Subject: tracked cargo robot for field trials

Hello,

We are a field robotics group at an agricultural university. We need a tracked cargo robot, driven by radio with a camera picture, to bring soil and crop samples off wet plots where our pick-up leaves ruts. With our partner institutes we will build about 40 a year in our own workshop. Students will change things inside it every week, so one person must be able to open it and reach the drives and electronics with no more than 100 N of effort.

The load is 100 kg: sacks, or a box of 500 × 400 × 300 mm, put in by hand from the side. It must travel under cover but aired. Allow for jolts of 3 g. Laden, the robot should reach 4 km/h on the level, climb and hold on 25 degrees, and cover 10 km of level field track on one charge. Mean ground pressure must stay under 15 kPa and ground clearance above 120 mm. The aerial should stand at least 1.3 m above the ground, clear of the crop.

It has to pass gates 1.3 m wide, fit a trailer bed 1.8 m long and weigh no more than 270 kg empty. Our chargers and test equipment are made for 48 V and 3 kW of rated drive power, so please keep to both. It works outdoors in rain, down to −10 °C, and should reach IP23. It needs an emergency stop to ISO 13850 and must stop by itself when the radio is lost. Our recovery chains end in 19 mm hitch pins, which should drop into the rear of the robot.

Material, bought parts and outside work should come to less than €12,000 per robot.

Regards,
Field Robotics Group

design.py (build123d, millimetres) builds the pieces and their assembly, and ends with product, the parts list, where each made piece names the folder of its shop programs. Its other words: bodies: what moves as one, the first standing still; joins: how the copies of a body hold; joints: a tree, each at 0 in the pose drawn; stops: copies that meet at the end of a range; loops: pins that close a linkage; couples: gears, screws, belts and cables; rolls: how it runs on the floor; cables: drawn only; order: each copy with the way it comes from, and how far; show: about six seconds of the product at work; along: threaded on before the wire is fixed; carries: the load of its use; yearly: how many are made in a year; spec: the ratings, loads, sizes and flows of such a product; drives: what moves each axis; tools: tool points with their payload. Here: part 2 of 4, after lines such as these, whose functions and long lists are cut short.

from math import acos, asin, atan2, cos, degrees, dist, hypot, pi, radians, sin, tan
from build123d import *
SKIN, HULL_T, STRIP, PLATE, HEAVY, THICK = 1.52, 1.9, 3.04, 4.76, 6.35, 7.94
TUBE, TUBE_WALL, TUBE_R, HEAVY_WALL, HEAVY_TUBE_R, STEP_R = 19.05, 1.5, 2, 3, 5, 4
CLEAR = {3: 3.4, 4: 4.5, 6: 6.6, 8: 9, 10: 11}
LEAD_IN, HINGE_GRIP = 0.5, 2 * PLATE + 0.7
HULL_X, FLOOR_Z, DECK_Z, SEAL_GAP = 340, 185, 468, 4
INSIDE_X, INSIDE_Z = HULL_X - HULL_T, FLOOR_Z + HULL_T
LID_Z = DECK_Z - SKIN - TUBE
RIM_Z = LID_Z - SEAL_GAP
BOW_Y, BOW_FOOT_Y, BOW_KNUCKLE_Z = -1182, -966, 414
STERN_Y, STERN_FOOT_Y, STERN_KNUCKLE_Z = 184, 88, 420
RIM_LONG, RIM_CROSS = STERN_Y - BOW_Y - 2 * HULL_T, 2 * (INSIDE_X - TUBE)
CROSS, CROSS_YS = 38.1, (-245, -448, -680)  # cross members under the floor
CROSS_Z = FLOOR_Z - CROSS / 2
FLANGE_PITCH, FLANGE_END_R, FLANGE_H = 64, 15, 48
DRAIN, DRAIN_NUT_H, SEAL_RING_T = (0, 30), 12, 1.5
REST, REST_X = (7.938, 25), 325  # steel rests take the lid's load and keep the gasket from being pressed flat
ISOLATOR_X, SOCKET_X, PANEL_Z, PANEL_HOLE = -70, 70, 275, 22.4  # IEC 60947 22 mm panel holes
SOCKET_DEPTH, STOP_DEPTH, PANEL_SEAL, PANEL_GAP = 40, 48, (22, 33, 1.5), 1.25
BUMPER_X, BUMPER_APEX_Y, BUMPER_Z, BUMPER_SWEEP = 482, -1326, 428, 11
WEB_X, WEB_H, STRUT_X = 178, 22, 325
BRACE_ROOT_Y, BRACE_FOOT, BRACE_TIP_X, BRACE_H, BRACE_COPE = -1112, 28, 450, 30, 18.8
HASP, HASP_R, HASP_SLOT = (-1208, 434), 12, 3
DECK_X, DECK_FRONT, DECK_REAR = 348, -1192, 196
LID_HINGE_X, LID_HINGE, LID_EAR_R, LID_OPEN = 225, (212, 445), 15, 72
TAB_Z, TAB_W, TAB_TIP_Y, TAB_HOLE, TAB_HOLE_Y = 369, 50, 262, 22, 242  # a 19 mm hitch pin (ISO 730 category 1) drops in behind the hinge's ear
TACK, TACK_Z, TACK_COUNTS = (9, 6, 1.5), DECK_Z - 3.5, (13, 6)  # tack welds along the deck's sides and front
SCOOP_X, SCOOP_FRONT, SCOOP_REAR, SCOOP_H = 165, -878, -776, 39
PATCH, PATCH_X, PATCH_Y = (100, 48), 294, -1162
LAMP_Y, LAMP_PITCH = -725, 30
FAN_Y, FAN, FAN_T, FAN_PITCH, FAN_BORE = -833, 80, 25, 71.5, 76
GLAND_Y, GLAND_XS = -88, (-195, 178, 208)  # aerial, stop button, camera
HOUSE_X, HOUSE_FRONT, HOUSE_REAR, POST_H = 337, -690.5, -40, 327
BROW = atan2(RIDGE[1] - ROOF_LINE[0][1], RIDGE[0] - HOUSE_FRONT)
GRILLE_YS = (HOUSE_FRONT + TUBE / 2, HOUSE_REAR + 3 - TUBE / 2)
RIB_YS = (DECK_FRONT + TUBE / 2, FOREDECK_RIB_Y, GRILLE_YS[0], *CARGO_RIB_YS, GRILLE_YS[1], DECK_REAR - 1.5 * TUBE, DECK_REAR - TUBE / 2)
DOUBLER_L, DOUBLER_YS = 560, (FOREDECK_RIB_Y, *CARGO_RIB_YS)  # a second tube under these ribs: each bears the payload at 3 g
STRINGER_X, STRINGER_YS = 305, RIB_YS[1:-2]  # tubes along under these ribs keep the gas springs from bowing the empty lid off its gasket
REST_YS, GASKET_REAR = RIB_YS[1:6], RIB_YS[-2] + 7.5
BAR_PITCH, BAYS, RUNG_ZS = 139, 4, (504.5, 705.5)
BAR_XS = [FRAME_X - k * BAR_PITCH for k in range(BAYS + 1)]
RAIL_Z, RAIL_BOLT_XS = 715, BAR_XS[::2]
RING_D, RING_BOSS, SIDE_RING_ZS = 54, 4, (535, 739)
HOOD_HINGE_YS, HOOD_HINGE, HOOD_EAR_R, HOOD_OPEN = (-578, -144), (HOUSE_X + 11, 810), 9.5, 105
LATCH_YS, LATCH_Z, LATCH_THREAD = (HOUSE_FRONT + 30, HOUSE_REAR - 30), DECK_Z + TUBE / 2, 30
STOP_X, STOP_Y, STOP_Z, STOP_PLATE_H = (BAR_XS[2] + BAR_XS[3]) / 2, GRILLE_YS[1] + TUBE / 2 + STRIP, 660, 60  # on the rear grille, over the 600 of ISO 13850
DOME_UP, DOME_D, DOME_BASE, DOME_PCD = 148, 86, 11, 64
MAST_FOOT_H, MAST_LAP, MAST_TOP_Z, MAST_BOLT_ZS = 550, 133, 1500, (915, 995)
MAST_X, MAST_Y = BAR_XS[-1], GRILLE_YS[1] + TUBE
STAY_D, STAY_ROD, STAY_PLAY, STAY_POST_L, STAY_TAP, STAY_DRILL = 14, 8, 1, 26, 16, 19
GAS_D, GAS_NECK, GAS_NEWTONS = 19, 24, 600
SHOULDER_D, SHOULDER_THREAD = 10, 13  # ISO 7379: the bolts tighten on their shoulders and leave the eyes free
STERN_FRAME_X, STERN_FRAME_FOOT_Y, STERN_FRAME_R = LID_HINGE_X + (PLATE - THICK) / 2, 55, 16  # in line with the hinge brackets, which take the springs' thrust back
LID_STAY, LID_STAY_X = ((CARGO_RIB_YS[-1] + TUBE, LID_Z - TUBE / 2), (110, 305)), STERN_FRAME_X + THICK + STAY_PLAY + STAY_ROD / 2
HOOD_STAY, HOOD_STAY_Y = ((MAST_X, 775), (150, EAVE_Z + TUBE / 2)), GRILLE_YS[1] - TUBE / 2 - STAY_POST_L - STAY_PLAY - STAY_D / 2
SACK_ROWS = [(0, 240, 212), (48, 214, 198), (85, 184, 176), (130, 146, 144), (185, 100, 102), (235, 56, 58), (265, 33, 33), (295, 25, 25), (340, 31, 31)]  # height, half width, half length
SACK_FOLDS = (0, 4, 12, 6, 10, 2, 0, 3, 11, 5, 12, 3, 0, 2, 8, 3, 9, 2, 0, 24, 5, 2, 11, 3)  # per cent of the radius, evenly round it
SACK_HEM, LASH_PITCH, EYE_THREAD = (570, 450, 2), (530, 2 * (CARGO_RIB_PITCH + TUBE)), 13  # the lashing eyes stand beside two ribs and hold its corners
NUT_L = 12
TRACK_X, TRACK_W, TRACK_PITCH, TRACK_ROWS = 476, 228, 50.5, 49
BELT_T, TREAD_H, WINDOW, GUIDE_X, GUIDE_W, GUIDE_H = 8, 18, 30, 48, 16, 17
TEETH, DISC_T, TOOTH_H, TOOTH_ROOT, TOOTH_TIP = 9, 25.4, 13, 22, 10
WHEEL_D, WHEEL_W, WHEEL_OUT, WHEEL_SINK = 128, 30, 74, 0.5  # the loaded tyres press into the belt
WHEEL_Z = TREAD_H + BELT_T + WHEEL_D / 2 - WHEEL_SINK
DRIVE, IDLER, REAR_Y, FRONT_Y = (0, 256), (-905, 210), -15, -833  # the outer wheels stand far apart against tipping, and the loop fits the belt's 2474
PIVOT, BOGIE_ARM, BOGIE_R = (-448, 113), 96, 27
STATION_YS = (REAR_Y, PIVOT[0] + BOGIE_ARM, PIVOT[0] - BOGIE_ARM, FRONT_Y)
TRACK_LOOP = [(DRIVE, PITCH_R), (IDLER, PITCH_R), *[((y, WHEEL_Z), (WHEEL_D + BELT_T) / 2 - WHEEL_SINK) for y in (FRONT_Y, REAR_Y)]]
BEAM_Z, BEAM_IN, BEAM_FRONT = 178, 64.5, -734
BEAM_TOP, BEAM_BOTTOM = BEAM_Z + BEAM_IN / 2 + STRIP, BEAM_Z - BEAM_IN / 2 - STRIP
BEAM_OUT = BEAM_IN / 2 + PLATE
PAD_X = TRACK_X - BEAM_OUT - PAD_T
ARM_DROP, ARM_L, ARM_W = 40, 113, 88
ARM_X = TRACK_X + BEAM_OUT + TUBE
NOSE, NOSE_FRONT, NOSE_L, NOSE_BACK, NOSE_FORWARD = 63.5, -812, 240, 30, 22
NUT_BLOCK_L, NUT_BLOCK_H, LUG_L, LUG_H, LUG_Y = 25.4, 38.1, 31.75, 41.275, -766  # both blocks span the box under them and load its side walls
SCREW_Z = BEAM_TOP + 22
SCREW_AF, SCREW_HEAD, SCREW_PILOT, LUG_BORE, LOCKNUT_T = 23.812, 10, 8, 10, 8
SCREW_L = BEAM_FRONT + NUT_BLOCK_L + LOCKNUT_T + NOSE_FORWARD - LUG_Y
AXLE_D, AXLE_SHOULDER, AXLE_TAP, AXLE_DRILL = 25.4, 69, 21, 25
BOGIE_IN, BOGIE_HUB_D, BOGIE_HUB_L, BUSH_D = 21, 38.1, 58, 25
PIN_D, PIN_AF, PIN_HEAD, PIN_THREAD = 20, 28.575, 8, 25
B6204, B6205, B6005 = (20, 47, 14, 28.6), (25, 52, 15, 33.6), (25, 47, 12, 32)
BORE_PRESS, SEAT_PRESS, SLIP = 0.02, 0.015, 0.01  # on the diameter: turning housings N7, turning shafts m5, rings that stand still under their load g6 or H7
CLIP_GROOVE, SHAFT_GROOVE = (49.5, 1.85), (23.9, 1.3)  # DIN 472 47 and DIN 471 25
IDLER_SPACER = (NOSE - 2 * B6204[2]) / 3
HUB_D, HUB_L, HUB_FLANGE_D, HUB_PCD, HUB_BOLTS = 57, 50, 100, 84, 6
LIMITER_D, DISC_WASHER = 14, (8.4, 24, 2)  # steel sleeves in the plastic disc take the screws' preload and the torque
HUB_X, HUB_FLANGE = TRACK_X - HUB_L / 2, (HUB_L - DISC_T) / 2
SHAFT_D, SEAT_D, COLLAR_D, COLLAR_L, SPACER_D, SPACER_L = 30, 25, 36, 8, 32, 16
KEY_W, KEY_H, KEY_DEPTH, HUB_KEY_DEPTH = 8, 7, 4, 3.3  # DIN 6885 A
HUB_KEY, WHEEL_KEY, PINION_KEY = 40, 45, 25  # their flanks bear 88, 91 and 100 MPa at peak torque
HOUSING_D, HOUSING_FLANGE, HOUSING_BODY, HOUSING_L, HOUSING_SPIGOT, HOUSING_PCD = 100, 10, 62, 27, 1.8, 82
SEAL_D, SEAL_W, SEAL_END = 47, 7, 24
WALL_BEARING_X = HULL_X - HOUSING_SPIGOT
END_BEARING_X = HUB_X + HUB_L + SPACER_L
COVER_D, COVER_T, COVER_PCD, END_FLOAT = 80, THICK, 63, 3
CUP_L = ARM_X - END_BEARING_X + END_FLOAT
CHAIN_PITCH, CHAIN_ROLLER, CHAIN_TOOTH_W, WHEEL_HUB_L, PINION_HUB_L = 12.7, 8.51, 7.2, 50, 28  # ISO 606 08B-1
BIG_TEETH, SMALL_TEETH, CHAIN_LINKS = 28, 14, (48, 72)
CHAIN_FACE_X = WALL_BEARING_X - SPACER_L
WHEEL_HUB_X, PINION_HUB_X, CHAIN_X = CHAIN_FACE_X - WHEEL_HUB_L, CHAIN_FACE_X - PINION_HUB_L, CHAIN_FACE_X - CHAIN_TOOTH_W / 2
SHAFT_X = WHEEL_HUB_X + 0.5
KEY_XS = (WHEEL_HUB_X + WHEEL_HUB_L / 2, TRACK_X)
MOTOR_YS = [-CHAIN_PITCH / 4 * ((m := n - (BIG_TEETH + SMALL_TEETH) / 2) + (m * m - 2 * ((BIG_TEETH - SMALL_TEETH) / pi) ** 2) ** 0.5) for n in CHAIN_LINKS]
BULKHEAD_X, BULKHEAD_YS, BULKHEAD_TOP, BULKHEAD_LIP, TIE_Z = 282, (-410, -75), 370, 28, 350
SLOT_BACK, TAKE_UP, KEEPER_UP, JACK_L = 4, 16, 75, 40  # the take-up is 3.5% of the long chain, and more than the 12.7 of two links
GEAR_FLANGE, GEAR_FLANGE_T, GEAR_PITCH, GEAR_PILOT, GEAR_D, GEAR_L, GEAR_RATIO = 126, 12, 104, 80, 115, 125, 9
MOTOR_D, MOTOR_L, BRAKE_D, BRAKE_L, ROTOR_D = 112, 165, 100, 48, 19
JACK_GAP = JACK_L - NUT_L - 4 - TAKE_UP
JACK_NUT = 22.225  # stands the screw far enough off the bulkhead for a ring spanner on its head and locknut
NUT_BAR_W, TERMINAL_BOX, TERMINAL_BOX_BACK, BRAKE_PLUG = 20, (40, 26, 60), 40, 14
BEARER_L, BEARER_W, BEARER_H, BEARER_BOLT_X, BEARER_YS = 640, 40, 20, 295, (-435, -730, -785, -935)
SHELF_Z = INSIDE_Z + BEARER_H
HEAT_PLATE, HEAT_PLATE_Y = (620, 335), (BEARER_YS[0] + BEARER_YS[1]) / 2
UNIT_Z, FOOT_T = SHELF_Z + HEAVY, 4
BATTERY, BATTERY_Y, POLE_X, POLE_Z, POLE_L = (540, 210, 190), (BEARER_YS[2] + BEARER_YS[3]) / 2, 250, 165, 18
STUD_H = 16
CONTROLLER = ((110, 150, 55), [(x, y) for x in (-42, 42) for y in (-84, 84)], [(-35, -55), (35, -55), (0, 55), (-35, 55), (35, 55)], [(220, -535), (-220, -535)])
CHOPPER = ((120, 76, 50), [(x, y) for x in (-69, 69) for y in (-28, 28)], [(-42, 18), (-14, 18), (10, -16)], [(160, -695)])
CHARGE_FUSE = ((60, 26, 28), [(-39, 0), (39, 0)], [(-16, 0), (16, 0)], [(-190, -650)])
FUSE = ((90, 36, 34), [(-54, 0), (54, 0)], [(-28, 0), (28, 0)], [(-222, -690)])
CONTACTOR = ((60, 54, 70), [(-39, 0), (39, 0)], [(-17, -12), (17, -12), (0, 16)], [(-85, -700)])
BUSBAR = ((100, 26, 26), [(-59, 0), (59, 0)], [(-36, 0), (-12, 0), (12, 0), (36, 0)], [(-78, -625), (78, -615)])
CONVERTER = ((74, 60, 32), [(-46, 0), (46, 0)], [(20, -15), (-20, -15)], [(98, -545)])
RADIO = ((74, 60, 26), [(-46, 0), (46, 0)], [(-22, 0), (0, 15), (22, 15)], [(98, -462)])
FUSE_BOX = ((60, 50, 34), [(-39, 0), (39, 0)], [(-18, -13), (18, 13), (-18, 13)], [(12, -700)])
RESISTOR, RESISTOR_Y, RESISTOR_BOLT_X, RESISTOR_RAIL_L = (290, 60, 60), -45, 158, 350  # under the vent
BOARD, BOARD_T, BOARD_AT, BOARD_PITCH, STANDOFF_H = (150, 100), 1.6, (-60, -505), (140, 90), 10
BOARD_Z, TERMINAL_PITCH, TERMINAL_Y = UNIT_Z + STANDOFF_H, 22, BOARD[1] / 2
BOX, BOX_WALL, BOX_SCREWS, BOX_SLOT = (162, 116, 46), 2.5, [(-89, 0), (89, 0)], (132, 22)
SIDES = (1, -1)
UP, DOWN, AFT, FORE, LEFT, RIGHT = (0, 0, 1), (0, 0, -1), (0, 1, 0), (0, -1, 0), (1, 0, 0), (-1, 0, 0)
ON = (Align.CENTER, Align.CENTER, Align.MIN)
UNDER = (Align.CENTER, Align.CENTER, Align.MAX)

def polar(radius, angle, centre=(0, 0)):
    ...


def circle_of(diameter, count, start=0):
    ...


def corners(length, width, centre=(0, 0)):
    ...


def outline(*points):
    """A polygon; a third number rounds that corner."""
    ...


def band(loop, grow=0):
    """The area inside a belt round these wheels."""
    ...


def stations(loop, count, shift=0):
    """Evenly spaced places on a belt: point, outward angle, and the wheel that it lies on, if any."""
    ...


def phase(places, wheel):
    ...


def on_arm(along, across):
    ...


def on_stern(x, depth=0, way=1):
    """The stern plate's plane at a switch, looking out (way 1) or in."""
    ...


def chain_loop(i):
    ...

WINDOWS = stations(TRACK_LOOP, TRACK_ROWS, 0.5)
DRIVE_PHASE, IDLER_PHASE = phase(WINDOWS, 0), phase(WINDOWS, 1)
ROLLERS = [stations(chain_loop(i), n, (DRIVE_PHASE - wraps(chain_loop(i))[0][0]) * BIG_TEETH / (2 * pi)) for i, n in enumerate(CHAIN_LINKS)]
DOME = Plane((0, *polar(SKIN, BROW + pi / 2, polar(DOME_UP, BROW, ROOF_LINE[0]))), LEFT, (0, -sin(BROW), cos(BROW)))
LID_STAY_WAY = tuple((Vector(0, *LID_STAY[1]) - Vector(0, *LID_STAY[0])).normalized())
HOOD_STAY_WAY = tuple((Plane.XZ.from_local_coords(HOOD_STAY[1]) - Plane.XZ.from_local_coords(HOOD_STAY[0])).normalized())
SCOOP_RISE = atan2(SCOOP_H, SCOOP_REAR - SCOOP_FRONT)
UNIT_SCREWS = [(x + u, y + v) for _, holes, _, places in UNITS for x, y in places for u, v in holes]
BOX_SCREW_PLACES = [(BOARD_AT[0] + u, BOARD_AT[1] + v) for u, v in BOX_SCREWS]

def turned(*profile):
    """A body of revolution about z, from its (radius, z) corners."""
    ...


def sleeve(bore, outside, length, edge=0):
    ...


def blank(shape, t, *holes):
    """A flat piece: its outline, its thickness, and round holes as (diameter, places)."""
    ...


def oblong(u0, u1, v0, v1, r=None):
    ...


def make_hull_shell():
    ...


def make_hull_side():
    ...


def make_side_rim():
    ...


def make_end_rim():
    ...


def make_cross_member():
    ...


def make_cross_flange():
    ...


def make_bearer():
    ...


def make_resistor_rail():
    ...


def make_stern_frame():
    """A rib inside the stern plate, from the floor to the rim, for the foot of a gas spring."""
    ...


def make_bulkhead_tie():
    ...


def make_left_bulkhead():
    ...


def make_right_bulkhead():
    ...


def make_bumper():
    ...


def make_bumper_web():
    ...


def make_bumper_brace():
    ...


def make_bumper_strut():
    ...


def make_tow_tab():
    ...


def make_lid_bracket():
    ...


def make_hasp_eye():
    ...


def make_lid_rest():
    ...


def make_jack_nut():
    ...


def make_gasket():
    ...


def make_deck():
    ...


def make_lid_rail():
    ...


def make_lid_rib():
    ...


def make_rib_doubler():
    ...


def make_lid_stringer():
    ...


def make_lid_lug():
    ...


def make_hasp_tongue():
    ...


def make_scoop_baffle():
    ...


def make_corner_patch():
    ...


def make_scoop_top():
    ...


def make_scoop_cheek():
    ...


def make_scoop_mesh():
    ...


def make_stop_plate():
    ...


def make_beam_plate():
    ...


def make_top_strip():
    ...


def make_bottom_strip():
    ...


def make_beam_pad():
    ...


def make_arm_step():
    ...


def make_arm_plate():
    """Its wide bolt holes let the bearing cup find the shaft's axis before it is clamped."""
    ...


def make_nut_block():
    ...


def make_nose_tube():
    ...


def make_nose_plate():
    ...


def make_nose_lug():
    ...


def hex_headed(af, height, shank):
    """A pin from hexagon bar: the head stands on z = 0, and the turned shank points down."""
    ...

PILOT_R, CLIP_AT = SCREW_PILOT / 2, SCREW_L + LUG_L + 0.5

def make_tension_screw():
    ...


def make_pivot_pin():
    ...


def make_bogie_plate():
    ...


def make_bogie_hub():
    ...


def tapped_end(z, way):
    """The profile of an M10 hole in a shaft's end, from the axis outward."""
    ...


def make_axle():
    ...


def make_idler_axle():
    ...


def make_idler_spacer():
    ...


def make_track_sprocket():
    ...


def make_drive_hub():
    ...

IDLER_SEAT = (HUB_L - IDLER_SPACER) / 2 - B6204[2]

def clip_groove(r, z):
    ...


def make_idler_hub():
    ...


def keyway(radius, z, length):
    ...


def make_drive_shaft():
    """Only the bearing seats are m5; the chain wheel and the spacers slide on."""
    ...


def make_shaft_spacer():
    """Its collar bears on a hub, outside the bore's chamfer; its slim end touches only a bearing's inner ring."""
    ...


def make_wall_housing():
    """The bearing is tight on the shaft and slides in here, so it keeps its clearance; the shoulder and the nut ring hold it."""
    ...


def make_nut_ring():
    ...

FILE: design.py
def make_bearing_cup():
    """The wall bearing locates the shaft, and this one floats. The cup draws off it with the track frame, and the sprocket then passes over the bearing."""
    r = (B6005[1] + SLIP) / 2
    with BuildPart() as cup:
        add(turned((r + LEAD_IN, 0), (r, LEAD_IN), (r, CUP_L - LEAD_IN), (r + LEAD_IN, CUP_L), (COVER_D / 2 - LEAD_IN, CUP_L), (COVER_D / 2, CUP_L - LEAD_IN), (COVER_D / 2, 0)))
        with Locations(*circle_of(COVER_PCD, 4)):
            Cylinder(4, CUP_L, align=ON, mode=Mode.SUBTRACT)  # tapped M8
    return cup.part


def make_bearing_cover():
    with BuildSketch() as disc:
        Circle(COVER_D / 2)
    return blank(disc.sketch, COVER_T, (SEAT_D + 2, [(0, 0)]), (CLEAR[8], circle_of(COVER_PCD, 4)))


def make_nut_bar():
    """A fork that drops astride the pinion's shaft. A fifth screw keeps it on the bulkhead while the gear motor is off."""
    outer, inner, top = (GEAR_PITCH + NUT_BAR_W) / 2, (GEAR_PITCH - NUT_BAR_W) / 2, KEEPER_UP + NUT_BAR_W / 2
    half = [(inner, outer - 8, 10), (inner, -outer, 4), (outer, -outer, 4), (outer, top, 20)]
    return blank(outline(*half, *[(-u, v, r) for u, v, r in half[::-1]]), THICK, (8, [*corners(GEAR_PITCH, GEAR_PITCH), (0, KEEPER_UP)]))  # tapped M8


# Electrics
HEAT_PLATE_TAPS = {4: UNIT_SCREWS + BOX_SCREW_PLACES, 3: corners(*BOARD_PITCH, BOARD_AT)}


def make_heat_plate():
    shape = oblong(-HEAT_PLATE[0] / 2, HEAT_PLATE[0] / 2, HEAT_PLATE_Y - HEAT_PLATE[1] / 2, HEAT_PLATE_Y + HEAT_PLATE[1] / 2, 8)
    return blank(shape, HEAVY, (CLEAR[6], [(s * BEARER_BOLT_X, y) for s in SIDES for y in BEARER_YS[:2]]), *HEAT_PLATE_TAPS.items())


def make_control_board():
    return blank(oblong(-BOARD[0] / 2, BOARD[0] / 2, -BOARD[1] / 2, BOARD[1] / 2), BOARD_T, (3.2, corners(*BOARD_PITCH)))


def make_board_cover():
    length, width, height = BOX
    with BuildPart() as cover:
        with BuildSketch():
            RectangleRounded(length, width, 5)
        extrude(amount=height)
        with BuildSketch():
            SlotCenterToCenter(dist(*BOX_SCREWS), 16)
            with Locations(*BOX_SCREWS):
                Circle(CLEAR[4] / 2, mode=Mode.SUBTRACT)
        extrude(amount=FOOT_T)
        with BuildSketch():
            RectangleRounded(length - 2 * BOX_WALL, width - 2 * BOX_WALL, 5 - BOX_WALL)
        extrude(amount=height - BOX_WALL, mode=Mode.SUBTRACT)
        Box(BOX_SLOT[0], width, BOX_SLOT[1], align=ON, mode=Mode.SUBTRACT)  # the leads leave under both long walls
    return cover.part


# Bought parts
def make_track():
    out, half = BELT_T / 2, TRACK_W / 2
    rows = []
    for spans in (((19, 49), (53, 81), (85, half)), ((19, 60), (65, 106))):
        with BuildPart() as row:
            for s in SIDES:
                for a, b in spans:
                    extrude(Plane.XY.offset(out - 2) * outline((s * a, -7), (s * (a + b) / 2, 0), (s * b, -7), (s * b, 1), (s * (a + b) / 2, 8), (s * a, 1)), TREAD_H + 2)
                extrude(Plane.YZ.offset(s * GUIDE_X) * outline((-11, 1 - out), (11, 1 - out), (5, -out - GUIDE_H), (-5, -out - GUIDE_H)), GUIDE_W / 2, both=True)
            with Locations((0, 0, out - 2)):
                Box(WINDOW + 2, 12, 5, align=ON)  # the steel clip between two windows
        rows.append(row.part)
    place = lambda p, angle: Plane((0, *p), LEFT, (0, cos(angle), sin(angle)))
    with BuildPart() as track:
        with BuildSketch(Plane.YZ):
            add(band(TRACK_LOOP, out))
            add(band(TRACK_LOOP, -out), mode=Mode.SUBTRACT)
        extrude(amount=half, both=True)
        with Locations(*[place(p, angle) for p, angle, _ in WINDOWS]):
            Box(WINDOW, WINDOW, 2 * BELT_T, mode=Mode.SUBTRACT)
        add([place(p, angle) * rows[k % 2] for k, (p, angle, _) in enumerate(stations(TRACK_LOOP, TRACK_ROWS))])
    return track.part


def make_road_wheel():
    r, w, seat, bore = WHEEL_D / 2, WHEEL_W / 2, AXLE_SHOULDER - WHEEL_OUT, B6204[1] / 2 - BORE_PRESS
    rim = [(32, 4), (45, 4), (49, w - 2), (53, w - 2), (54, w), (r, w, 3)]
    return turned((20.5, seat - 3), (20.5, seat), (bore, seat), *clip_groove(bore, seat + B6204[2]), (bore, w - 2.5), (bore + 0.5, w - 2), (30, w - 2, 1.5), *rim, *[(u, -v, *e) for u, v, *e in rim[::-1]], (30, seat - 3))


def inner_ring(size):
    return sleeve(size[0], size[3], size[2])


def outer_ring(size):
    _, outside, width, ring = size
    lip = outside / 2 - 3
    return turned((ring / 2 + 0.1, 0.3), (lip, 0.3), (lip, 0), (outside / 2, 0), (outside / 2, width), (lip, width), (lip, width - 0.3), (ring / 2 + 0.1, width - 0.3))


def make_bush():
    return turned((PIN_D / 2, 3), (16, 3), (16, 0), (BUSH_D / 2 + 0.02, 0), (BUSH_D / 2 + 0.02, -19.5), (BUSH_D / 2 - LEAD_IN, -20), (PIN_D / 2, -20))


def make_seal():
    return turned((SHAFT_D / 2, 1), (SHAFT_D / 2, SEAL_W), (SEAL_D / 2, SEAL_W), (SEAL_D / 2, 0), (SEAL_D / 2 - 2, 0), (SEAL_D / 2 - 2, SEAL_W - 2), (SHAFT_D / 2 + 2, SEAL_W - 2), (SHAFT_D / 2 + 2, 1))


def clip(bore, outside, t, gap):
    with BuildPart() as ring:
        add(sleeve(bore, outside, t))
        Box(outside, gap, t, align=(Align.MIN, Align.CENTER, Align.MIN), mode=Mode.SUBTRACT)
    return ring.part


def chain_wheel(teeth, hub_d, hub_l):
    r = teeth * CHAIN_PITCH / (2 * pi)
    with BuildPart() as wheel:
        with BuildSketch(Plane.XY.offset(hub_l - CHAIN_TOOTH_W)):
            Circle(r + 3)
            with PolarLocations(r + 2, teeth):
                SlotCenterToCenter(4, CHAIN_ROLLER + 0.1, mode=Mode.SUBTRACT)
        extrude(amount=CHAIN_TOOTH_W)
        Cylinder(hub_d / 2, hub_l, align=ON)
        Cylinder(SEAT_D / 2, hub_l, align=ON, mode=Mode.SUBTRACT)
        Box(SEAT_D / 2 + HUB_KEY_DEPTH, KEY_W, hub_l, align=(Align.MIN, Align.CENTER, Align.MIN), mode=Mode.SUBTRACT)
    return wheel.part


def chain(i):
    with BuildPart() as links:
        with BuildSketch(Plane.YZ.offset(3.9), Plane.YZ.offset(-7.3)):
            add(band(chain_loop(i), 5.6))
            add(band(chain_loop(i), -5.6), mode=Mode.SUBTRACT)
        extrude(amount=3.4)
        with Locations(*[Plane.YZ.shift_origin((0, *p)) for p, _, _ in ROLLERS[i]]):
            Cylinder(CHAIN_ROLLER / 2, 17)
    return links.part


def make_gearbox():
    with BuildPart() as case:
        with BuildSketch():
            RectangleRounded(GEAR_FLANGE, GEAR_FLANGE, 10)
            with GridLocations(GEAR_PITCH, GEAR_PITCH, 2, 2):
                Circle(CLEAR[8] / 2, mode=Mode.SUBTRACT)
        extrude(amount=-GEAR_FLANGE_T)
        Cylinder(GEAR_D / 2, GEAR_L, align=UNDER)
        Cylinder(GEAR_PILOT / 2, 4, align=ON)
        with Locations((0, 0, 4)):
            Cylinder(SPACER_D / 2 + 0.05, GEAR_L + 4, align=UNDER, mode=Mode.SUBTRACT)
    return case.part


def make_gearbox_shaft():
    shoulder = PINION_HUB_X - BULKHEAD_X
    end = shoulder + PINION_HUB_L - 0.5
    with BuildPart() as shaft:
        add(turned((0, -60), (SPACER_D / 2, -60), (SPACER_D / 2, shoulder), (SEAT_D / 2, shoulder), (SEAT_D / 2, end - LEAD_IN), (SEAT_D / 2 - LEAD_IN, end), *tapped_end(end, -1)[::-1]))
        add(keyway(SEAT_D / 2, shoulder + PINION_HUB_L / 2, PINION_KEY), mode=Mode.SUBTRACT)
    return shaft.part


def make_sun_shaft():
    return turned((0, -60.5), (SPACER_D / 2, -60.5), (SPACER_D / 2, -GEAR_L + 1), (ROTOR_D / 2, -GEAR_L + 1), (ROTOR_D / 2, -GEAR_L + 40), (0, -GEAR_L + 40))


def make_motor():
    with BuildPart() as stator:
        Cylinder(MOTOR_D / 2, MOTOR_L, align=UNDER)
        with BuildSketch(Plane.XY.offset(-18)):
            with PolarLocations(MOTOR_D / 2, 20, start_angle=9):
                Rectangle(10, 8)
        extrude(amount=36 - MOTOR_L, mode=Mode.SUBTRACT)
        with Locations((0, MOTOR_D / 2, TERMINAL_BOX_BACK - MOTOR_L)):
            Box(*TERMINAL_BOX)
        Cylinder(ROTOR_D / 2 + 0.05, MOTOR_L, align=UNDER, mode=Mode.SUBTRACT)
        with Locations((0, 0, -22)):
            Cylinder(30.5, MOTOR_L - 44, align=UNDER, mode=Mode.SUBTRACT)
    return stator.part


def make_rotor():
    r, tail = ROTOR_D / 2, -MOTOR_L - BRAKE_L + 8
    return turned((0, 40), (r, 40), (r, -22.5), (30, -22.5), (30, 22.5 - MOTOR_L), (r, 22.5 - MOTOR_L), (r, tail), (0, tail))


def make_brake():
    with BuildPart() as brake:
        add(turned((ROTOR_D / 2 + 0.5, 0), (BRAKE_D / 2, 0), (BRAKE_D / 2, -BRAKE_L, 5), (0, -BRAKE_L), (0, 6 - BRAKE_L), (ROTOR_D / 2 + 0.5, 6 - BRAKE_L)))
        with Locations((0, BRAKE_D / 2, -BRAKE_L / 2)):
            Box(BRAKE_PLUG, BRAKE_PLUG, BRAKE_PLUG)
        with Locations((24, BRAKE_D / 2 + 6, 8 - BRAKE_L)):
            Box(8, 50, 5)  # hand release for towing
    return brake.part


def make_battery():
    length, width, height = BATTERY
    with BuildPart() as battery:
        Box(length, width, height, align=ON)
        fillet(battery.edges().filter_by(Axis.Z), 8)
        add(blank(oblong(-BEARER_BOLT_X - 15, BEARER_BOLT_X + 15, -width / 2 + 8, width / 2 - 8, 5), FOOT_T, (CLEAR[6], corners(2 * BEARER_BOLT_X, BEARER_YS[2] - BEARER_YS[3]))))
        with Locations(*[(s * POLE_X, width / 2, POLE_Z) for s in SIDES]):
            Cylinder(11, POLE_L, rotation=(-90, 0, 0), align=ON)
    return battery.part


def unit(size, holes, terminals, _):
    """A cased unit with screw feet and terminals on its top."""
    reach = [max(size[k] / 2, max(abs(h[k]) for h in holes) + 7) for k in (0, 1)]
    with BuildPart() as case:
        Box(*size, align=ON)
        chamfer(case.edges().group_by(Axis.Z)[-1], 2)
        add(blank(oblong(-reach[0], reach[0], -reach[1], reach[1], 3), FOOT_T, (CLEAR[4], holes)))
        with Locations(*[(u, v, size[2]) for u, v in terminals]):
            Cylinder(8, STUD_H, align=ON)
    return case.part


def make_controller():
    with BuildPart() as controller:
        add(unit(*CONTROLLER))
        with Locations((0, 0, CONTROLLER[0][2])), GridLocations(10, 0, 10, 1):
            Box(3, 70, 12, align=ON)
    return controller.part


def make_brake_resistor():
    length, width, height = RESISTOR
    with BuildPart() as resistor:
        Box(*RESISTOR, align=ON)
        with Locations((-20, 0, height)), GridLocations(0, 10, 1, 5):
            Box(length, 5, 12, mode=Mode.SUBTRACT)
        add(blank(oblong(-RESISTOR_BOLT_X - 10, RESISTOR_BOLT_X + 10, -BEARER_W / 2, BEARER_W / 2, 5), FOOT_T, (CLEAR[6], [(s * RESISTOR_BOLT_X, 0) for s in SIDES])))
        with Locations((length / 2 - 10, 0, height)):
            Cylinder(8, STUD_H, align=ON)
    return resistor.part


def make_cargo_sack():
    length, width, hem = SACK_HEM
    turns = [2 * pi * k / len(SACK_FOLDS) for k in range(len(SACK_FOLDS))]
    reaches = [(1 - fold / 100) / (abs(cos(t)) + abs(sin(t))) ** 0.4 for t, fold in zip(turns, SACK_FOLDS)]
    with BuildPart() as sack:
        for z, a, b in SACK_ROWS:
            with BuildSketch(Plane.XY.offset(hem + z)):
                with BuildLine():
                    add(Edge.make_spline([(a * r * cos(t), b * r * sin(t)) for t, r in zip(turns, reaches)], periodic=True, parameters=[*turns, 2 * pi]))
                make_face()
        loft()
        add(blank(oblong(-length / 2, length / 2, -width / 2, width / 2, 20), hem, (CLEAR[8], corners(*LASH_PITCH))))
    return sack.part


def ring_head(collar, height, outside, bore):
    """The head of an eye bolt or an eye nut, its ring in the plane of x and z."""
    with BuildPart() as head:
        Cone(collar / 2, 0.4 * collar, height, align=ON)
        with Locations((0, 0, height + bore / 2 - 1)):
            Torus((outside + bore) / 4, (outside - bore) / 4, rotation=(90, 0, 0))
    return head.part


def make_lashing_eye():
    with BuildPart() as eye:
        add(ring_head(20, 10, 36, 20))
        add(turned((0, 0), (4, 0), (4, 0.8 - EYE_THREAD), (3.2, -EYE_THREAD), (0, -EYE_THREAD)))
    return eye.part


def make_eye_nut():
    with BuildPart() as nut:
        add(ring_head(17, 9, 28, 16))
        Cylinder(3, 14, align=ON, mode=Mode.SUBTRACT)
    return nut.part


def bead(length, width, height):
    """A weld bead along x."""
    with BuildPart() as weld:
        with BuildSketch():
            SlotOverall(length, width)
        extrude(amount=height)
        chamfer(weld.edges().group_by(Axis.Z)[-1], 0.8 * height)
    return weld.part


def stay_tube(pins, d=STAY_D - 1):
    """The outer half of a stay or gas spring: its eye on the z axis, its tube along x."""
    end, neck = dist(*pins) - 20, STAY_D / 2 - 0.5
    swell = [(neck, GAS_NECK), (d / 2, GAS_NECK + 3)] if d > STAY_D else []
    with BuildPart() as tube:
        add(Rot(0, 90, 0) * turned((0, 5), (neck, 5), *swell, (d / 2, end), (STAY_ROD / 2 + 0.1, end), (STAY_ROD / 2 + 0.1, end - 4), (5.5, end - 4), (5.5, 14), (0, 14)))
        Cylinder(9, STAY_D)
        Cylinder(SHOULDER_D / 2 + 0.05, STAY_D, mode=Mode.SUBTRACT)
    return tube.part


def stay_rod(pins, stroke):
    length = dist(*pins)
    piston = length - 24 - stroke
    with BuildPart() as rod:
        add(Rot(0, 90, 0) * turned((0, piston - 12), (5.4, piston - 12), (5.4, piston), (STAY_ROD / 2, piston), (STAY_ROD / 2, length - 10), (3, length - 5), (0, length - 5)))
        with Locations((length, 0, 0)):
            Cylinder(8, STAY_ROD)
            Cylinder(SHOULDER_D / 2 + 0.05, STAY_ROD, mode=Mode.SUBTRACT)
    return rod.part


def make_pipe_clamp():
    with BuildPart() as ring:
        Cylinder(RING_D / 2, 18, rotation=(90, 0, 0))
        Box(94, 16, 6)
        Cylinder(6.5, RING_D / 2 + RING_BOSS, align=UNDER)
        with Locations(*[(s * 38, 0, -8) for s in SIDES]):
            Cylinder(3, 18, align=ON)
        with Locations(*[(s * 38, 0, 10) for s in SIDES]):
            Cylinder(5, 4, align=ON)
        Cylinder(RING_D / 2 - 2.5, 20, rotation=(90, 0, 0), mode=Mode.SUBTRACT)
    return ring.part


def make_tube_plug():
    with BuildPart() as plug:
        with BuildSketch():
            RectangleRounded(TUBE, TUBE, TUBE_R)
        extrude(amount=2)
        with BuildSketch():
            RectangleRounded(TUBE - 2 * TUBE_WALL + 0.06, TUBE - 2 * TUBE_WALL + 0.06, 1.5)
        extrude(amount=-12)
    return plug.part


def make_aerial():
    with BuildPart() as aerial:
        add(make_tube_plug())
        add(turned((0, 2), (7, 2), (7, 35), (4, 45), (3, 200, 2), (0, 200)))
    return aerial.part


def make_camera():
    with BuildPart() as camera:
        add(turned((0, 0), (DOME_D / 2 + 4, 0), (DOME_D / 2 + 4, DOME_BASE, 3), (0, DOME_BASE)))
        with Locations((0, 0, DOME_BASE + 10)):
            Sphere(20)
            Cylinder(9, 25, rotation=(90 - degrees(BROW), 0, 0), align=ON)
        with Locations(*circle_of(DOME_PCD, 3, 90)):
            Cylinder(2, 9, align=ON, mode=Mode.SUBTRACT)
    return camera.part


def make_camera_dome():
    with BuildPart() as dome:
        Sphere(DOME_D / 2, arc_size1=0, align=None)
        Sphere(DOME_D / 2 - 2, mode=Mode.SUBTRACT)
    return dome.part


def make_lamp():
    with BuildPart() as lamp:
        Box(46, 18, 14, align=ON)
        with Locations((0, 0, 20)):
            Cylinder(9.5, 44, rotation=(0, 90, 0))
        with Locations(*[(s * LAMP_PITCH / 2, 0) for s in SIDES]):
            Cylinder(2, 9, align=ON, mode=Mode.SUBTRACT)
    return lamp.part


def make_fan():
    with BuildPart() as fan:
        add(blank(oblong(-FAN / 2, FAN / 2, -FAN / 2, FAN / 2, 4), FAN_T, (FAN_BORE, [(0, 0)]), (CLEAR[4], corners(FAN_PITCH, FAN_PITCH))))
        Cylinder(16, FAN_T - 2, align=ON)
        with Locations((0, 0, FAN_T / 2)), PolarLocations(26.5, 7):
            Box(25, 18, 1.2, rotation=(40, 0, 0))
    return fan.part


def make_stop_button():
    return turned((0, -STOP_DEPTH), (10, -STOP_DEPTH), (10, -16), (11, -16), (11, 0), (15, 0), (15, 8), (9, 8), (9, 14), (20, 14), (20, 24, 6), (0, 26))


def make_charge_socket():
    return turned((0, -SOCKET_DEPTH), (10, -SOCKET_DEPTH), (10, -16), (11, -16), (11, 0), (17, 0), (17, 3), (14, 3), (14, 16, 2), (0, 16))


def make_isolator():
    with BuildPart() as switch:
        add(turned((0, 22), (11, 22), (11, 0), (28, 0), (28, -45), (0, -45)))
        with Locations(*[(s * 14, 0, -45) for s in SIDES]):
            Cylinder(8, 14, align=UNDER)
        with Locations((0, 0, 22)):
            Box(20, 6, 14, align=ON)
    return switch.part


def make_gland():
    with BuildPart() as gland:
        add(hexagon(19, 4))
        add(turned((0, -9), (8, -9), (8, 4), (9.3, 4), (9.3, 22, 4), (0, 22)))
        Cylinder(5, 60, mode=Mode.SUBTRACT)
    return gland.part


def make_wing_screw():
    with BuildPart() as screw:
        add(turned((0, -LATCH_THREAD), (4, -LATCH_THREAD), (4, 0), (7.5, 0), (6.5, 20), (0, 20)))
        extrude(Plane.XZ * outline((-5, 14), (5, 14), (20, 17, 3), (20, 30, 5), (4, 20), (-4, 20), (-20, 30, 5), (-20, 17, 3)), 1.5, both=True)
    return screw.part


def make_standoff():
    with BuildPart() as standoff:
        add(hexagon(5.5, STANDOFF_H))
        Cylinder(1.5, 6, align=UNDER)
        with Locations((0, 0, STANDOFF_H)):
            Cylinder(1.5, 7, align=UNDER, mode=Mode.SUBTRACT)
    return standoff.part


ACROSS_FLATS = {4: 7, 6: 10, 8: 13, 10: 16, 16: 24}


def hexagon(af, height, bore=0):
    with BuildPart() as body:
        with BuildSketch():
            RegularPolygon(af / 2, 6, major_radius=False)
            if bore:
                Circle(bore / 2, mode=Mode.SUBTRACT)
        extrude(amount=height)
    return body.part


def hex_bolt(d, length):
    return hex_headed(ACROSS_FLATS[d], {6: 4, 8: 5.3, 10: 6.4}[d], [(d / 2, 0), (d / 2, 0.6 - length), (d / 2 - 0.6, -length)])


def socket_screw(d, length, button=False):
    head, height, key = {10: (17.5, 5.5, 6), 6: (10.5, 3.3, 4)}[d] if button else {3: (5.5, 3, 2.5), 4: (7, 4, 3), 6: (10, 6, 5), 8: (13, 8, 6), 10: (16, 10, 8)}[d]
    crown = [(head / 2, 0.8), (0.42 * head, 0.55 * height), (0.25 * head, height)] if button else [(head / 2, 0.9 * height), (0.45 * head, height)]
    with BuildPart() as screw:
        add(turned((0, -length), (0.4 * d, -length), (d / 2, 0.1 * d - length), (d / 2, 0), (head / 2, 0), *crown, (0, height)))
        with Locations((0, 0, 0.45 * height)):
            add(hexagon(key, height), mode=Mode.SUBTRACT)
    return screw.part


def shoulder_bolt(eye):
    r, length = SHOULDER_D / 2, eye + 2 * STAY_PLAY
    with BuildPart() as bolt:
        add(turned((0, -length - SHOULDER_THREAD), (3.2, -length - SHOULDER_THREAD), (4, 0.8 - length - SHOULDER_THREAD), (4, -length), (r, -length), (r, 0), (8, 0), (8, 6.3), (7.3, 7), (0, 7)))
        with Locations((0, 0, 3)):
            add(hexagon(5, 4), mode=Mode.SUBTRACT)
    return bolt.part


def lock_nut(d):
    height, whole = {6: (5.2, 7), 8: (6.8, 9.2), 10: (8.4, 11.4), 16: (14.8, 19.6)}[d]
    with BuildPart() as nut:
        add(hexagon(ACROSS_FLATS[d], height, d))
        add(turned((d / 2, height), (0.47 * ACROSS_FLATS[d], height), (0.4 * ACROSS_FLATS[d], whole), (d / 2, whole)))
    return nut.part


def clinch_nut(d, shank, body, height):
    return turned((d / 2, -0.9), (shank / 2, -0.9), (shank / 2, 0), (body / 2, 0), (body / 2, height), (d / 2, height))


def at(point, way=UP, across=None):
    """The place of a piece whose z points this way."""
    return Plane(point, across or (LEFT if abs(way[0]) < 0.5 else AFT), way).location


def outward(s, x, yz, way=1, angle=0):
    """On side s, at x from the middle, on a cross axis through yz; z points out (way 1) or in, and x toward the angle."""
    return at((s * x, *yz), (s * way, 0, 0), (0, cos(angle), sin(angle)))


def upright(s, x, t, yz=(0, 0)):
    """A plate drawn in y and z, which fills x to x + t on side s."""
    return at((x if s > 0 else -x - t, *yz), LEFT, AFT)


def round_about(yz, diameter, count, angle=0):
    return [polar(diameter / 2, angle + 2 * pi * k / count, yz) for k in range(count)]


def copies(piece, places):
    return [place * piece for place in places]


if __name__ == "__main__":
    wheels = [(s, (y, WHEEL_Z), e) for s in SIDES for y in STATION_YS for e in SIDES]
    motors = [(s, (y, DRIVE[1]), phase(rollers, 1)) for s, y, rollers in zip(SIDES, MOTOR_YS, ROLLERS)]
    discs = [(s, yz, angle) for s in SIDES for yz, angle in ((DRIVE, DRIVE_PHASE), (IDLER, IDLER_PHASE))]
    disc_bolts = [(s, p) for s, yz, angle in discs for p in round_about(yz, HUB_PCD, HUB_BOLTS, angle + radians(30))]
    idler_bearings = [outward(s, HUB_X + IDLER_SEAT + k * (B6204[2] + IDLER_SPACER), IDLER) for s in SIDES for k in (0, 1)]
    wheel_bearings = [outward(s, TRACK_X + e * AXLE_SHOULDER, yz, e) for s, yz, e in wheels]
    wall_bearings, end_bearings = ([outward(s, x, DRIVE) for s in SIDES] for x in (WALL_BEARING_X, END_BEARING_X))
    shaft_ends = [place for s, yz, _ in motors for place in (outward(s, WHEEL_HUB_X, DRIVE, -1), outward(s, CHAIN_FACE_X, yz))]
    axle_ends = [place * Pos(0, 0, B6204[2]) for place in wheel_bearings] + [outward(s, TRACK_X - NOSE / 2 - PLATE, IDLER, -1) for s in SIDES]
    gear_faces = [at((s * BULKHEAD_X, *yz), (s, 0, 0), (0, s, 0)) for s, yz, _ in motors]
    rings = [place for y in GRILLE_YS for place in (
        *[at((x - BAR_PITCH / 2, y, z + TUBE / 2 + RING_BOSS + RING_D / 2)) for z in RUNG_ZS for x in BAR_XS[:-1]],
        *[at((BAR_XS[-1] - TUBE / 2 - RING_BOSS - RING_D / 2, y, z), RIGHT, UP) for z in SIDE_RING_ZS])]
    hood_pins = [at((HOOD_HINGE[0], y + s * (PLATE + 0.25), HOOD_HINGE[1]), (0, s, 0)) for y, s in zip(HOOD_HINGE_YS, (-1, 1))]
    lid_pins = [outward(s, LID_HINGE_X - 0.5 - PLATE, LID_HINGE, -1) for s in SIDES]
    rail_pins = [at((x, HOUSE_FRONT - TUBE, RAIL_Z), FORE) for x in RAIL_BOLT_XS]
    mast_pins = [at((MAST_X - 1.5 * TUBE, MAST_Y, z), RIGHT) for z in MAST_BOLT_ZS]
    behind = lambda place, grip: place * Pos(0, 0, -grip) * Rot(180, 0, 0)
    on_plate = lambda spec: [Pos(x, y, UNIT_Z) for x, y in spec[3]]
    jacks = [at((s * (BULKHEAD_X - JACK_NUT / 2), yz[0] + GEAR_FLANGE / 2, yz[1]), AFT, UP) for s, yz, _ in motors]
    stop_face = at((STOP_X, STOP_Y, STOP_Z), AFT)
    spread = lambda start, end, count: [start + (k + 0.5) * (end - start) / count for k in range(count)]
    tacks = [outward(s, DECK_X, (y, TACK_Z)) for s in SIDES for y in spread(DECK_FRONT, DECK_REAR, TACK_COUNTS[0])]
    tacks += [at((x, DECK_FRONT, TACK_Z), FORE) for x in spread(-DECK_X, DECK_X, TACK_COUNTS[1])]
    glands = [Pos(x, GLAND_Y, DECK_Z) for x in GLAND_XS]
    fan_holes = [Pos(x, y, DECK_Z) for x, y in corners(FAN_PITCH, FAN_PITCH, (0, FAN_Y))]
    fittings = [DOME.location * Pos(*p) for p in circle_of(DOME_PCD, 3, 90)] + [Pos(s * LAMP_PITCH / 2, LAMP_Y, DECK_Z) for s in SIDES]
    beam_holes = [outward(s, PAD_X - HEAVY, (y + e * FLANGE_PITCH / 2, CROSS_Z), -1) for s in SIDES for y in CROSS_YS for e in SIDES]
    lid_stays = [at((s * LID_STAY_X, *LID_STAY[0]), LEFT, LID_STAY_WAY) for s in SIDES]
    hood_stay = at((HOOD_STAY[0][0], HOOD_STAY_Y, HOOD_STAY[0][1]), FORE, HOOD_STAY_WAY)
    tube_eyes, rod_eyes = ([*[outward(s, LID_STAY_X, LID_STAY[k]) for s in SIDES], at((HOOD_STAY[k][0], HOOD_STAY_Y, HOOD_STAY[k][1]), FORE)] for k in (0, 1))
    bearer_holes = [Pos(s * BEARER_BOLT_X, y, SHELF_Z) for y in BEARER_YS for s in SIDES] + [Pos(s * RESISTOR_BOLT_X, RESISTOR_Y, SHELF_Z) for s in SIDES]
    assembly = Compound(children=[
        make_hull_shell(),  # Hull shell-1
        *copies(make_hull_side(), [upright(s, INSIDE_X, HULL_T) for s in SIDES]),  # Hull side
        *copies(make_side_rim(), [at((s * (INSIDE_X - TUBE / 2), BOW_Y + HULL_T, RIM_Z - TUBE / 2), AFT) for s in SIDES]),  # Side rim
        *copies(make_end_rim(), [at((-RIM_CROSS / 2, y, RIM_Z - TUBE / 2), LEFT) for y in (BOW_Y + HULL_T + TUBE / 2, STERN_Y - HULL_T - TUBE / 2)]),  # End rim
        *copies(make_cross_member(), [at((HEAVY - PAD_X, y, CROSS_Z), LEFT) for y in CROSS_YS]),  # Cross member
        *copies(make_cross_flange(), [outward(s, PAD_X - HEAVY, (y, CROSS_Z)) for s in SIDES for y in CROSS_YS]),  # Cross flange
        *copies(make_bearer(), [Pos(0, y, INSIDE_Z) for y in BEARER_YS]),  # Bearer
        Pos(0, RESISTOR_Y, INSIDE_Z) * make_resistor_rail(),  # Resistor rail-1
        *copies(clinch_nut(6, 8.7, 11, 4), [behind(place, STRIP) for place in bearer_holes]),  # Bearer nut
        make_left_bulkhead(),  # Left bulkhead-1
        make_right_bulkhead(),  # Right bulkhead-1
        *copies(make_bulkhead_tie(), [outward(s, BULKHEAD_X + PLATE, (y + e * TUBE / 2, TIE_Z)) for s in SIDES for y, e in zip(BULKHEAD_YS, SIDES)]),  # Bulkhead tie
        *copies(make_stern_frame(), [upright(s, STERN_FRAME_X, THICK) for s in SIDES]),  # Stern frame
        Pos(0, BUMPER_APEX_Y, BUMPER_Z) * make_bumper(),  # Bumper-1
        *copies(make_bumper_web(), [at((s * WEB_X + PLATE / 2, BOW_Y, BUMPER_Z), RIGHT, FORE) for s in SIDES]),  # Bumper web
        *copies(make_bumper_strut(), [at((s * STRUT_X, BOW_Y, BUMPER_Z), FORE, (s, 0, 0)) for s in SIDES]),  # Bumper strut
        *copies(make_bumper_brace(), [at((s * HULL_X, BRACE_ROOT_Y, BUMPER_Z), (0, 0, s), (s, 0, 0)) for s in SIDES]),  # Bumper brace

        *copies(make_tow_tab(), [Pos(s * (LID_HINGE_X + PLATE / 2), 0, TAB_Z) for s in SIDES]),  # Tow tab
        *copies(make_lid_bracket(), [upright(s, LID_HINGE_X, PLATE) for s in SIDES]),  # Lid bracket
        upright(-1, 0.25, HEAVY) * make_hasp_eye(),  # Hasp eye-1
        Pos(0, 0, RIM_Z) * make_gasket(),  # Gasket-1
        *copies(make_lid_rest(), [Pos(s * REST_X, y, RIM_Z) for s in SIDES for y in REST_YS]),  # Lid rest
        at((*DRAIN, FLOOR_Z), DOWN) * turned((5, 0), (16, 0), (16, 2), (9, 2), (9, DRAIN_NUT_H), (5, DRAIN_NUT_H)),  # Drain nut-1
        at((*DRAIN, FLOOR_Z - DRAIN_NUT_H), DOWN) * sleeve(10.2, 16, SEAL_RING_T),  # Drain ring-1
        at((*DRAIN, FLOOR_Z - DRAIN_NUT_H - SEAL_RING_T), DOWN) * hex_bolt(10, 12),  # Drain plug-1
        *copies(make_beam_plate(), [upright(s, x, PLATE) for s in SIDES for x in (TRACK_X - BEAM_OUT, TRACK_X + BEAM_IN / 2)]),  # Beam plate
        *copies(make_top_strip(), [Pos(s * TRACK_X, 0, BEAM_TOP - STRIP) for s in SIDES]),  # Top strip
        *copies(make_bottom_strip(), [Pos(s * TRACK_X, 0, BEAM_BOTTOM) for s in SIDES]),  # Bottom strip
        *copies(make_beam_pad(), [outward(s, PAD_X, (y, CROSS_Z)) for s in SIDES for y in CROSS_YS]),  # Beam pad
        *copies(sleeve(10.5, 20, 2), beam_holes),  # Beam washer
        *copies(socket_screw(10, 20), [place * Pos(0, 0, 2) for place in beam_holes]),  # Beam screw
        *copies(make_arm_step(), [at((s * (ARM_X - TUBE / 2), *on_arm(ARM_L - TUBE / 2, -ARM_W / 2)), (0, *polar(1, radians(90 + ARM_DROP)))) for s in SIDES]),  # Arm step
        *copies(make_arm_plate(), [upright(s, ARM_X, PLATE) for s in SIDES]),  # Arm plate
        *copies(make_nut_block(), [at((s * TRACK_X, BEAM_FRONT, SCREW_Z), AFT) for s in SIDES]),  # Nut block
        *copies(make_nose_tube(), [at((s * TRACK_X, NOSE_FRONT, BEAM_Z), AFT) for s in SIDES]),  # Nose tube
        *copies(make_nose_plate(), [upright(s, x, PLATE) for s in SIDES for x in (TRACK_X - NOSE / 2 - PLATE, TRACK_X + NOSE / 2)]),  # Nose plate
        *copies(make_nose_lug(), [at((s * TRACK_X, LUG_Y, SCREW_Z), FORE) for s in SIDES]),  # Nose lug
        *copies(make_tension_screw(), [at((s * TRACK_X, LUG_Y + SCREW_L, SCREW_Z), AFT) for s in SIDES]),  # Tension screw
        *copies(hexagon(24, LOCKNUT_T, 16), [at((s * TRACK_X, BEAM_FRONT + NUT_BLOCK_L, SCREW_Z), AFT) for s in SIDES]),  # Tension locknut
        *copies(clip(6, 12, 0.7, 5), [at((s * TRACK_X, LUG_Y + SCREW_L - CLIP_AT - 0.05, SCREW_Z), FORE, DOWN) for s in SIDES]),  # Tension clip
        *copies(make_bogie_plate(), [upright(s, x, PLATE, PIVOT) for s in SIDES for x in (TRACK_X - BOGIE_IN - PLATE, TRACK_X + BOGIE_IN)]),  # Bogie plate
        *copies(make_bogie_hub(), [outward(s, TRACK_X - BOGIE_HUB_L / 2, PIVOT) for s in SIDES]),  # Bogie hub
        *copies(make_bush(), [outward(s, TRACK_X + e * BOGIE_HUB_L / 2, PIVOT, e) for s in SIDES for e in SIDES]),  # Bogie bush
        *copies(make_pivot_pin(), [outward(s, TRACK_X - BEAM_OUT, PIVOT, -1) for s in SIDES]),  # Pivot pin
        *copies(sleeve(17, 30, 3), [outward(s, TRACK_X + BEAM_OUT, PIVOT) for s in SIDES]),  # Pivot washer
        *copies(lock_nut(16), [outward(s, TRACK_X + BEAM_OUT + 3, PIVOT) for s in SIDES]),  # Pivot nut
        *copies(make_axle(), [outward(s, TRACK_X, (y, WHEEL_Z)) for s in SIDES for y in STATION_YS]),  # Axle
        *copies(make_road_wheel(), [outward(s, TRACK_X + e * WHEEL_OUT, yz, e) for s, yz, e in wheels]),  # Road wheel
        *copies(inner_ring(B6204), wheel_bearings + idler_bearings),  # Wheel bearing inner
        *copies(outer_ring(B6204), wheel_bearings + idler_bearings),  # Wheel bearing outer
        *copies(sleeve(10.5, 25, 4), axle_ends),  # Axle washer
        *copies(socket_screw(10, 20, True), [place * Pos(0, 0, 4) for place in axle_ends]),  # Axle screw
        *copies(make_idler_axle(), [outward(s, TRACK_X + NOSE / 2 + PLATE, IDLER) for s in SIDES]),  # Idler axle
        *copies(make_idler_spacer(), [outward(s, TRACK_X - NOSE / 2 + k * (IDLER_SPACER + B6204[2]), IDLER) for s in SIDES for k in range(3)]),  # Idler spacer
        *copies(make_idler_hub(), [outward(s, HUB_X, IDLER, 1, IDLER_PHASE) for s in SIDES]),  # Idler hub
        *copies(clip(42, CLIP_GROOVE[0], 1.75, 9), [place * Pos(0, 0, B6204[2] + 0.05) for place in wheel_bearings + idler_bearings[1::2]]),  # Circlip
        *copies(make_track_sprocket(), [outward(s, HUB_X + HUB_FLANGE, yz, 1, angle) for s, yz, angle in discs]),  # Track sprocket
        *copies(sleeve(8.5, LIMITER_D + 0.08, DISC_T, 0.3), [outward(s, TRACK_X - DISC_T / 2, p) for s, p in disc_bolts]),  # Sprocket sleeve
        *copies(sleeve(*DISC_WASHER), [outward(s, TRACK_X + DISC_T / 2, p) for s, p in disc_bolts]),  # Sprocket washer
        *copies(socket_screw(8, 40), [outward(s, TRACK_X + DISC_T / 2 + DISC_WASHER[2], p) for s, p in disc_bolts]),  # Sprocket screw
        *copies(make_track(), [Pos(s * TRACK_X, 0, 0) for s in SIDES]),  # Track
        *copies(make_drive_shaft(), [outward(s, SHAFT_X, DRIVE, 1, DRIVE_PHASE) for s in SIDES]),  # Drive shaft
        *copies(make_drive_hub(), [outward(s, HUB_X, DRIVE, 1, DRIVE_PHASE) for s in SIDES]),  # Drive hub
        *copies(keyway(SHAFT_D / 2, 0, HUB_KEY), [outward(s, KEY_XS[1], DRIVE, 1, DRIVE_PHASE) for s in SIDES]),  # Hub key
        *copies(keyway(SEAT_D / 2, 0, WHEEL_KEY), [outward(s, KEY_XS[0], DRIVE, 1, DRIVE_PHASE) for s in SIDES]),  # Chain wheel key
        *copies(keyway(SEAT_D / 2, 0, PINION_KEY), [outward(s, PINION_HUB_X + PINION_HUB_L / 2, yz, 1, angle) for s, yz, angle in motors]),  # Pinion key
        *copies(make_shaft_spacer(), [outward(s, x - SPACER_L, DRIVE) for s in SIDES for x in (WALL_BEARING_X, END_BEARING_X)]),  # Shaft spacer
        *copies(make_wall_housing(), [outward(s, HULL_X, DRIVE) for s in SIDES]),  # Wall housing
        *copies(make_nut_ring(), [outward(s, INSIDE_X, DRIVE, -1) for s in SIDES]),  # Nut ring
        *copies(socket_screw(8, 20), [outward(s, HULL_X + HOUSING_FLANGE, p) for s in SIDES for p in round_about(DRIVE, HOUSING_PCD, 4, pi / 4)]),  # Housing screw
        *copies(make_seal(), [outward(s, HULL_X + SEAL_END - SEAL_W, DRIVE) for s in SIDES]),  # Shaft seal
        *copies(inner_ring(B6205), wall_bearings),  # Wall bearing inner
        *copies(outer_ring(B6205), wall_bearings),  # Wall bearing outer
        *copies(inner_ring(B6005), end_bearings),  # End bearing inner
        *copies(outer_ring(B6005), end_bearings),  # End bearing outer
        *copies(clip(SHAFT_GROOVE[0], 30, 1.2, 5), [place * Pos(0, 0, B6005[2] + 0.05) for place in end_bearings]),  # Shaft circlip
        *copies(make_bearing_cup(), [outward(s, ARM_X - CUP_L, DRIVE) for s in SIDES]),  # Bearing cup
        *copies(make_bearing_cover(), [outward(s, ARM_X + PLATE, DRIVE) for s in SIDES]),  # Bearing cover
        *copies(hex_bolt(8, 25), [outward(s, ARM_X + PLATE + COVER_T, p) for s in SIDES for p in round_about(DRIVE, COVER_PCD, 4)]),  # Cover bolt
        *copies(chain_wheel(BIG_TEETH, 50, WHEEL_HUB_L), [outward(s, WHEEL_HUB_X, DRIVE, 1, DRIVE_PHASE) for s in SIDES]),  # Chain wheel
        *copies(chain_wheel(SMALL_TEETH, 41, PINION_HUB_L), [outward(s, PINION_HUB_X, yz, 1, angle) for s, yz, angle in motors]),  # Chain pinion
        *copies(sleeve(10.5, 30, 2.5), shaft_ends),  # Shaft washer
        *copies(socket_screw(10, 20, True), [place * Pos(0, 0, 2.5) for place in shaft_ends]),  # Shaft screw
        Pos(CHAIN_X, 0, 0) * chain(0),  # Short chain-1
        Pos(-CHAIN_X, 0, 0) * chain(1),  # Long chain-1
        *copies(make_gearbox(), gear_faces),  # Gearbox
        *copies(make_gearbox_shaft(), [outward(s, BULKHEAD_X, yz, 1, angle) for s, yz, angle in motors]),  # Gearbox shaft
        *copies(make_sun_shaft(), gear_faces),  # Sun shaft
        *copies(make_motor(), [place * Pos(0, 0, -GEAR_L) for place in gear_faces]),  # Motor
        *copies(make_rotor(), [place * Pos(0, 0, -GEAR_L) for place in gear_faces]),  # Rotor
        *copies(make_brake(), [place * Pos(0, 0, -GEAR_L - MOTOR_L) for place in gear_faces]),  # Brake
        *copies(make_nut_bar(), [upright(s, BULKHEAD_X + PLATE, THICK, yz) for s, yz, _ in motors]),  # Nut bar
        *copies(hex_bolt(8, 16), [outward(s, BULKHEAD_X, (yz[0], yz[1] + KEEPER_UP), -1) for s, yz, _ in motors]),  # Keeper screw
        *copies(make_jack_nut(), [place * Pos(0, 0, JACK_GAP) for place in jacks]),  # Jack nut
        *copies(hex_bolt(8, JACK_L), [place * Pos(0, 0, JACK_L) for place in jacks]),  # Jack screw
        *copies(hexagon(13, 4, 8), [place * Pos(0, 0, JACK_GAP + NUT_L) for place in jacks]),  # Jack locknut
        *copies(hex_bolt(8, 25), [outward(s, BULKHEAD_X - GEAR_FLANGE_T, p, -1) for s, yz, _ in motors for p in corners(GEAR_PITCH, GEAR_PITCH, yz)]),  # Gearbox screw
        Pos(0, BATTERY_Y, SHELF_Z) * make_battery(),  # Battery-1
        Pos(0, 0, SHELF_Z) * make_heat_plate(),  # Heat plate-1
        *copies(socket_screw(6, 16), [place * Pos(0, 0, HEAVY if k < 4 else FOOT_T) for k, place in enumerate(bearer_holes)]),  # Bearer screw
        *copies(make_controller(), on_plate(CONTROLLER)),  # Controller
        *copies(unit(*CHOPPER), on_plate(CHOPPER)),  # Brake chopper
        Pos(0, RESISTOR_Y, SHELF_Z) * make_brake_resistor(),  # Brake resistor-1
        *copies(unit(*CHARGE_FUSE), on_plate(CHARGE_FUSE)),  # Charge fuse
        *copies(unit(*FUSE), on_plate(FUSE)),  # Main fuse
        *copies(unit(*FUSE_BOX), on_plate(FUSE_BOX)),  # Fuse box
        *copies(unit(*CONTACTOR), on_plate(CONTACTOR)),  # Contactor
        *copies(unit(*BUSBAR), on_plate(BUSBAR)),  # Busbar
        *copies(unit(*CONVERTER), on_plate(CONVERTER)),  # Converter
        *copies(unit(*RADIO), on_plate(RADIO)),  # Radio
        *copies(socket_screw(4, 10), [Pos(x, y, UNIT_Z + FOOT_T) for x, y in HEAT_PLATE_TAPS[4]]),  # Unit screw
        *copies(make_standoff(), [Pos(x, y, UNIT_Z) for x, y in HEAT_PLATE_TAPS[3]]),  # Standoff
        Pos(*BOARD_AT, BOARD_Z) * make_control_board(),  # Control board-1
        *copies(socket_screw(3, 6), [Pos(x, y, BOARD_Z + BOARD_T) for x, y in HEAT_PLATE_TAPS[3]]),  # Board screw
        Pos(*BOARD_AT, UNIT_Z) * make_board_cover(),  # Board cover-1
        on_stern(SOCKET_X, -PANEL_GAP).location * make_charge_socket(),  # Charge socket-1
        *copies(sleeve(*PANEL_SEAL), [on_stern(SOCKET_X).location, on_stern(ISOLATOR_X, HULL_T, -1).location]),  # Panel gasket
        stop_face * Pos(0, 0, -STRIP) * make_stop_plate(),  # Stop plate-1
        stop_face * make_stop_button(),  # Stop button-1
        on_stern(ISOLATOR_X, HULL_T + PANEL_GAP).location * make_isolator(),  # Isolator-1
        *copies(hexagon(27, 6, 22), [on_stern(SOCKET_X, HULL_T, -1).location, on_stern(ISOLATOR_X).location, behind(stop_face, STRIP)]),  # Panel nut
        Pos(0, 0, DECK_Z - SKIN) * make_deck(),  # Deck-1
        *copies(make_lid_rail(), [at((s * (DECK_X - TUBE / 2), DECK_FRONT, LID_Z + TUBE / 2), AFT) for s in SIDES]),  # Lid rail
        *copies(make_lid_rib(), [at((TUBE - DECK_X, y, LID_Z + TUBE / 2), LEFT) for y in RIB_YS]),  # Lid rib
        *copies(make_rib_doubler(), [at((-DOUBLER_L / 2, y, LID_Z - TUBE / 2), LEFT) for y in DOUBLER_YS]),  # Rib doubler
        *copies(make_lid_stringer(), [at((s * STRINGER_X, STRINGER_YS[0] - TUBE / 2, LID_Z - TUBE / 2), AFT) for s in SIDES]),  # Lid stringer
        *copies(bead(*TACK), tacks),  # Tack weld
        *copies(make_lid_lug(), [upright(s, LID_HINGE_X - 0.5 - PLATE, PLATE) for s in SIDES]),  # Lid lug
        *copies(hex_bolt(10, 25), lid_pins),  # Lid bolt
        *copies(sleeve(10.5, 20, 2), [behind(place, HINGE_GRIP) for place in lid_pins]),  # Lid washer
        *copies(lock_nut(10), [behind(place, HINGE_GRIP + 2) for place in lid_pins]),  # Lid nut
        upright(1, -0.25, PLATE) * make_hasp_tongue(),  # Hasp tongue-1
        outward(1, PLATE - 0.25, HASP) * hex_bolt(6, 12),  # Hasp bolt-1
        *copies(make_corner_patch(), [Pos(s * PATCH_X, PATCH_Y, DECK_Z) for s in SIDES]),  # Corner patch
        at((0, SCOOP_FRONT, DECK_Z + SCOOP_H), (0, sin(SCOOP_RISE), cos(SCOOP_RISE))) * make_scoop_top(),  # Scoop top-1
        *copies(make_scoop_cheek(), [upright(s, SCOOP_X - SKIN, SKIN) for s in SIDES]),  # Scoop cheek
        at((0, SCOOP_FRONT, DECK_Z + SCOOP_H / 2), FORE) * make_scoop_mesh(),  # Scoop mesh-1
        at((0, SCOOP_FRONT + SKIN, DECK_Z), FORE) * make_scoop_baffle(),  # Scoop baffle-1
        Pos(0, FAN_Y, DECK_Z - SKIN - FAN_T) * make_fan(),  # Fan-1
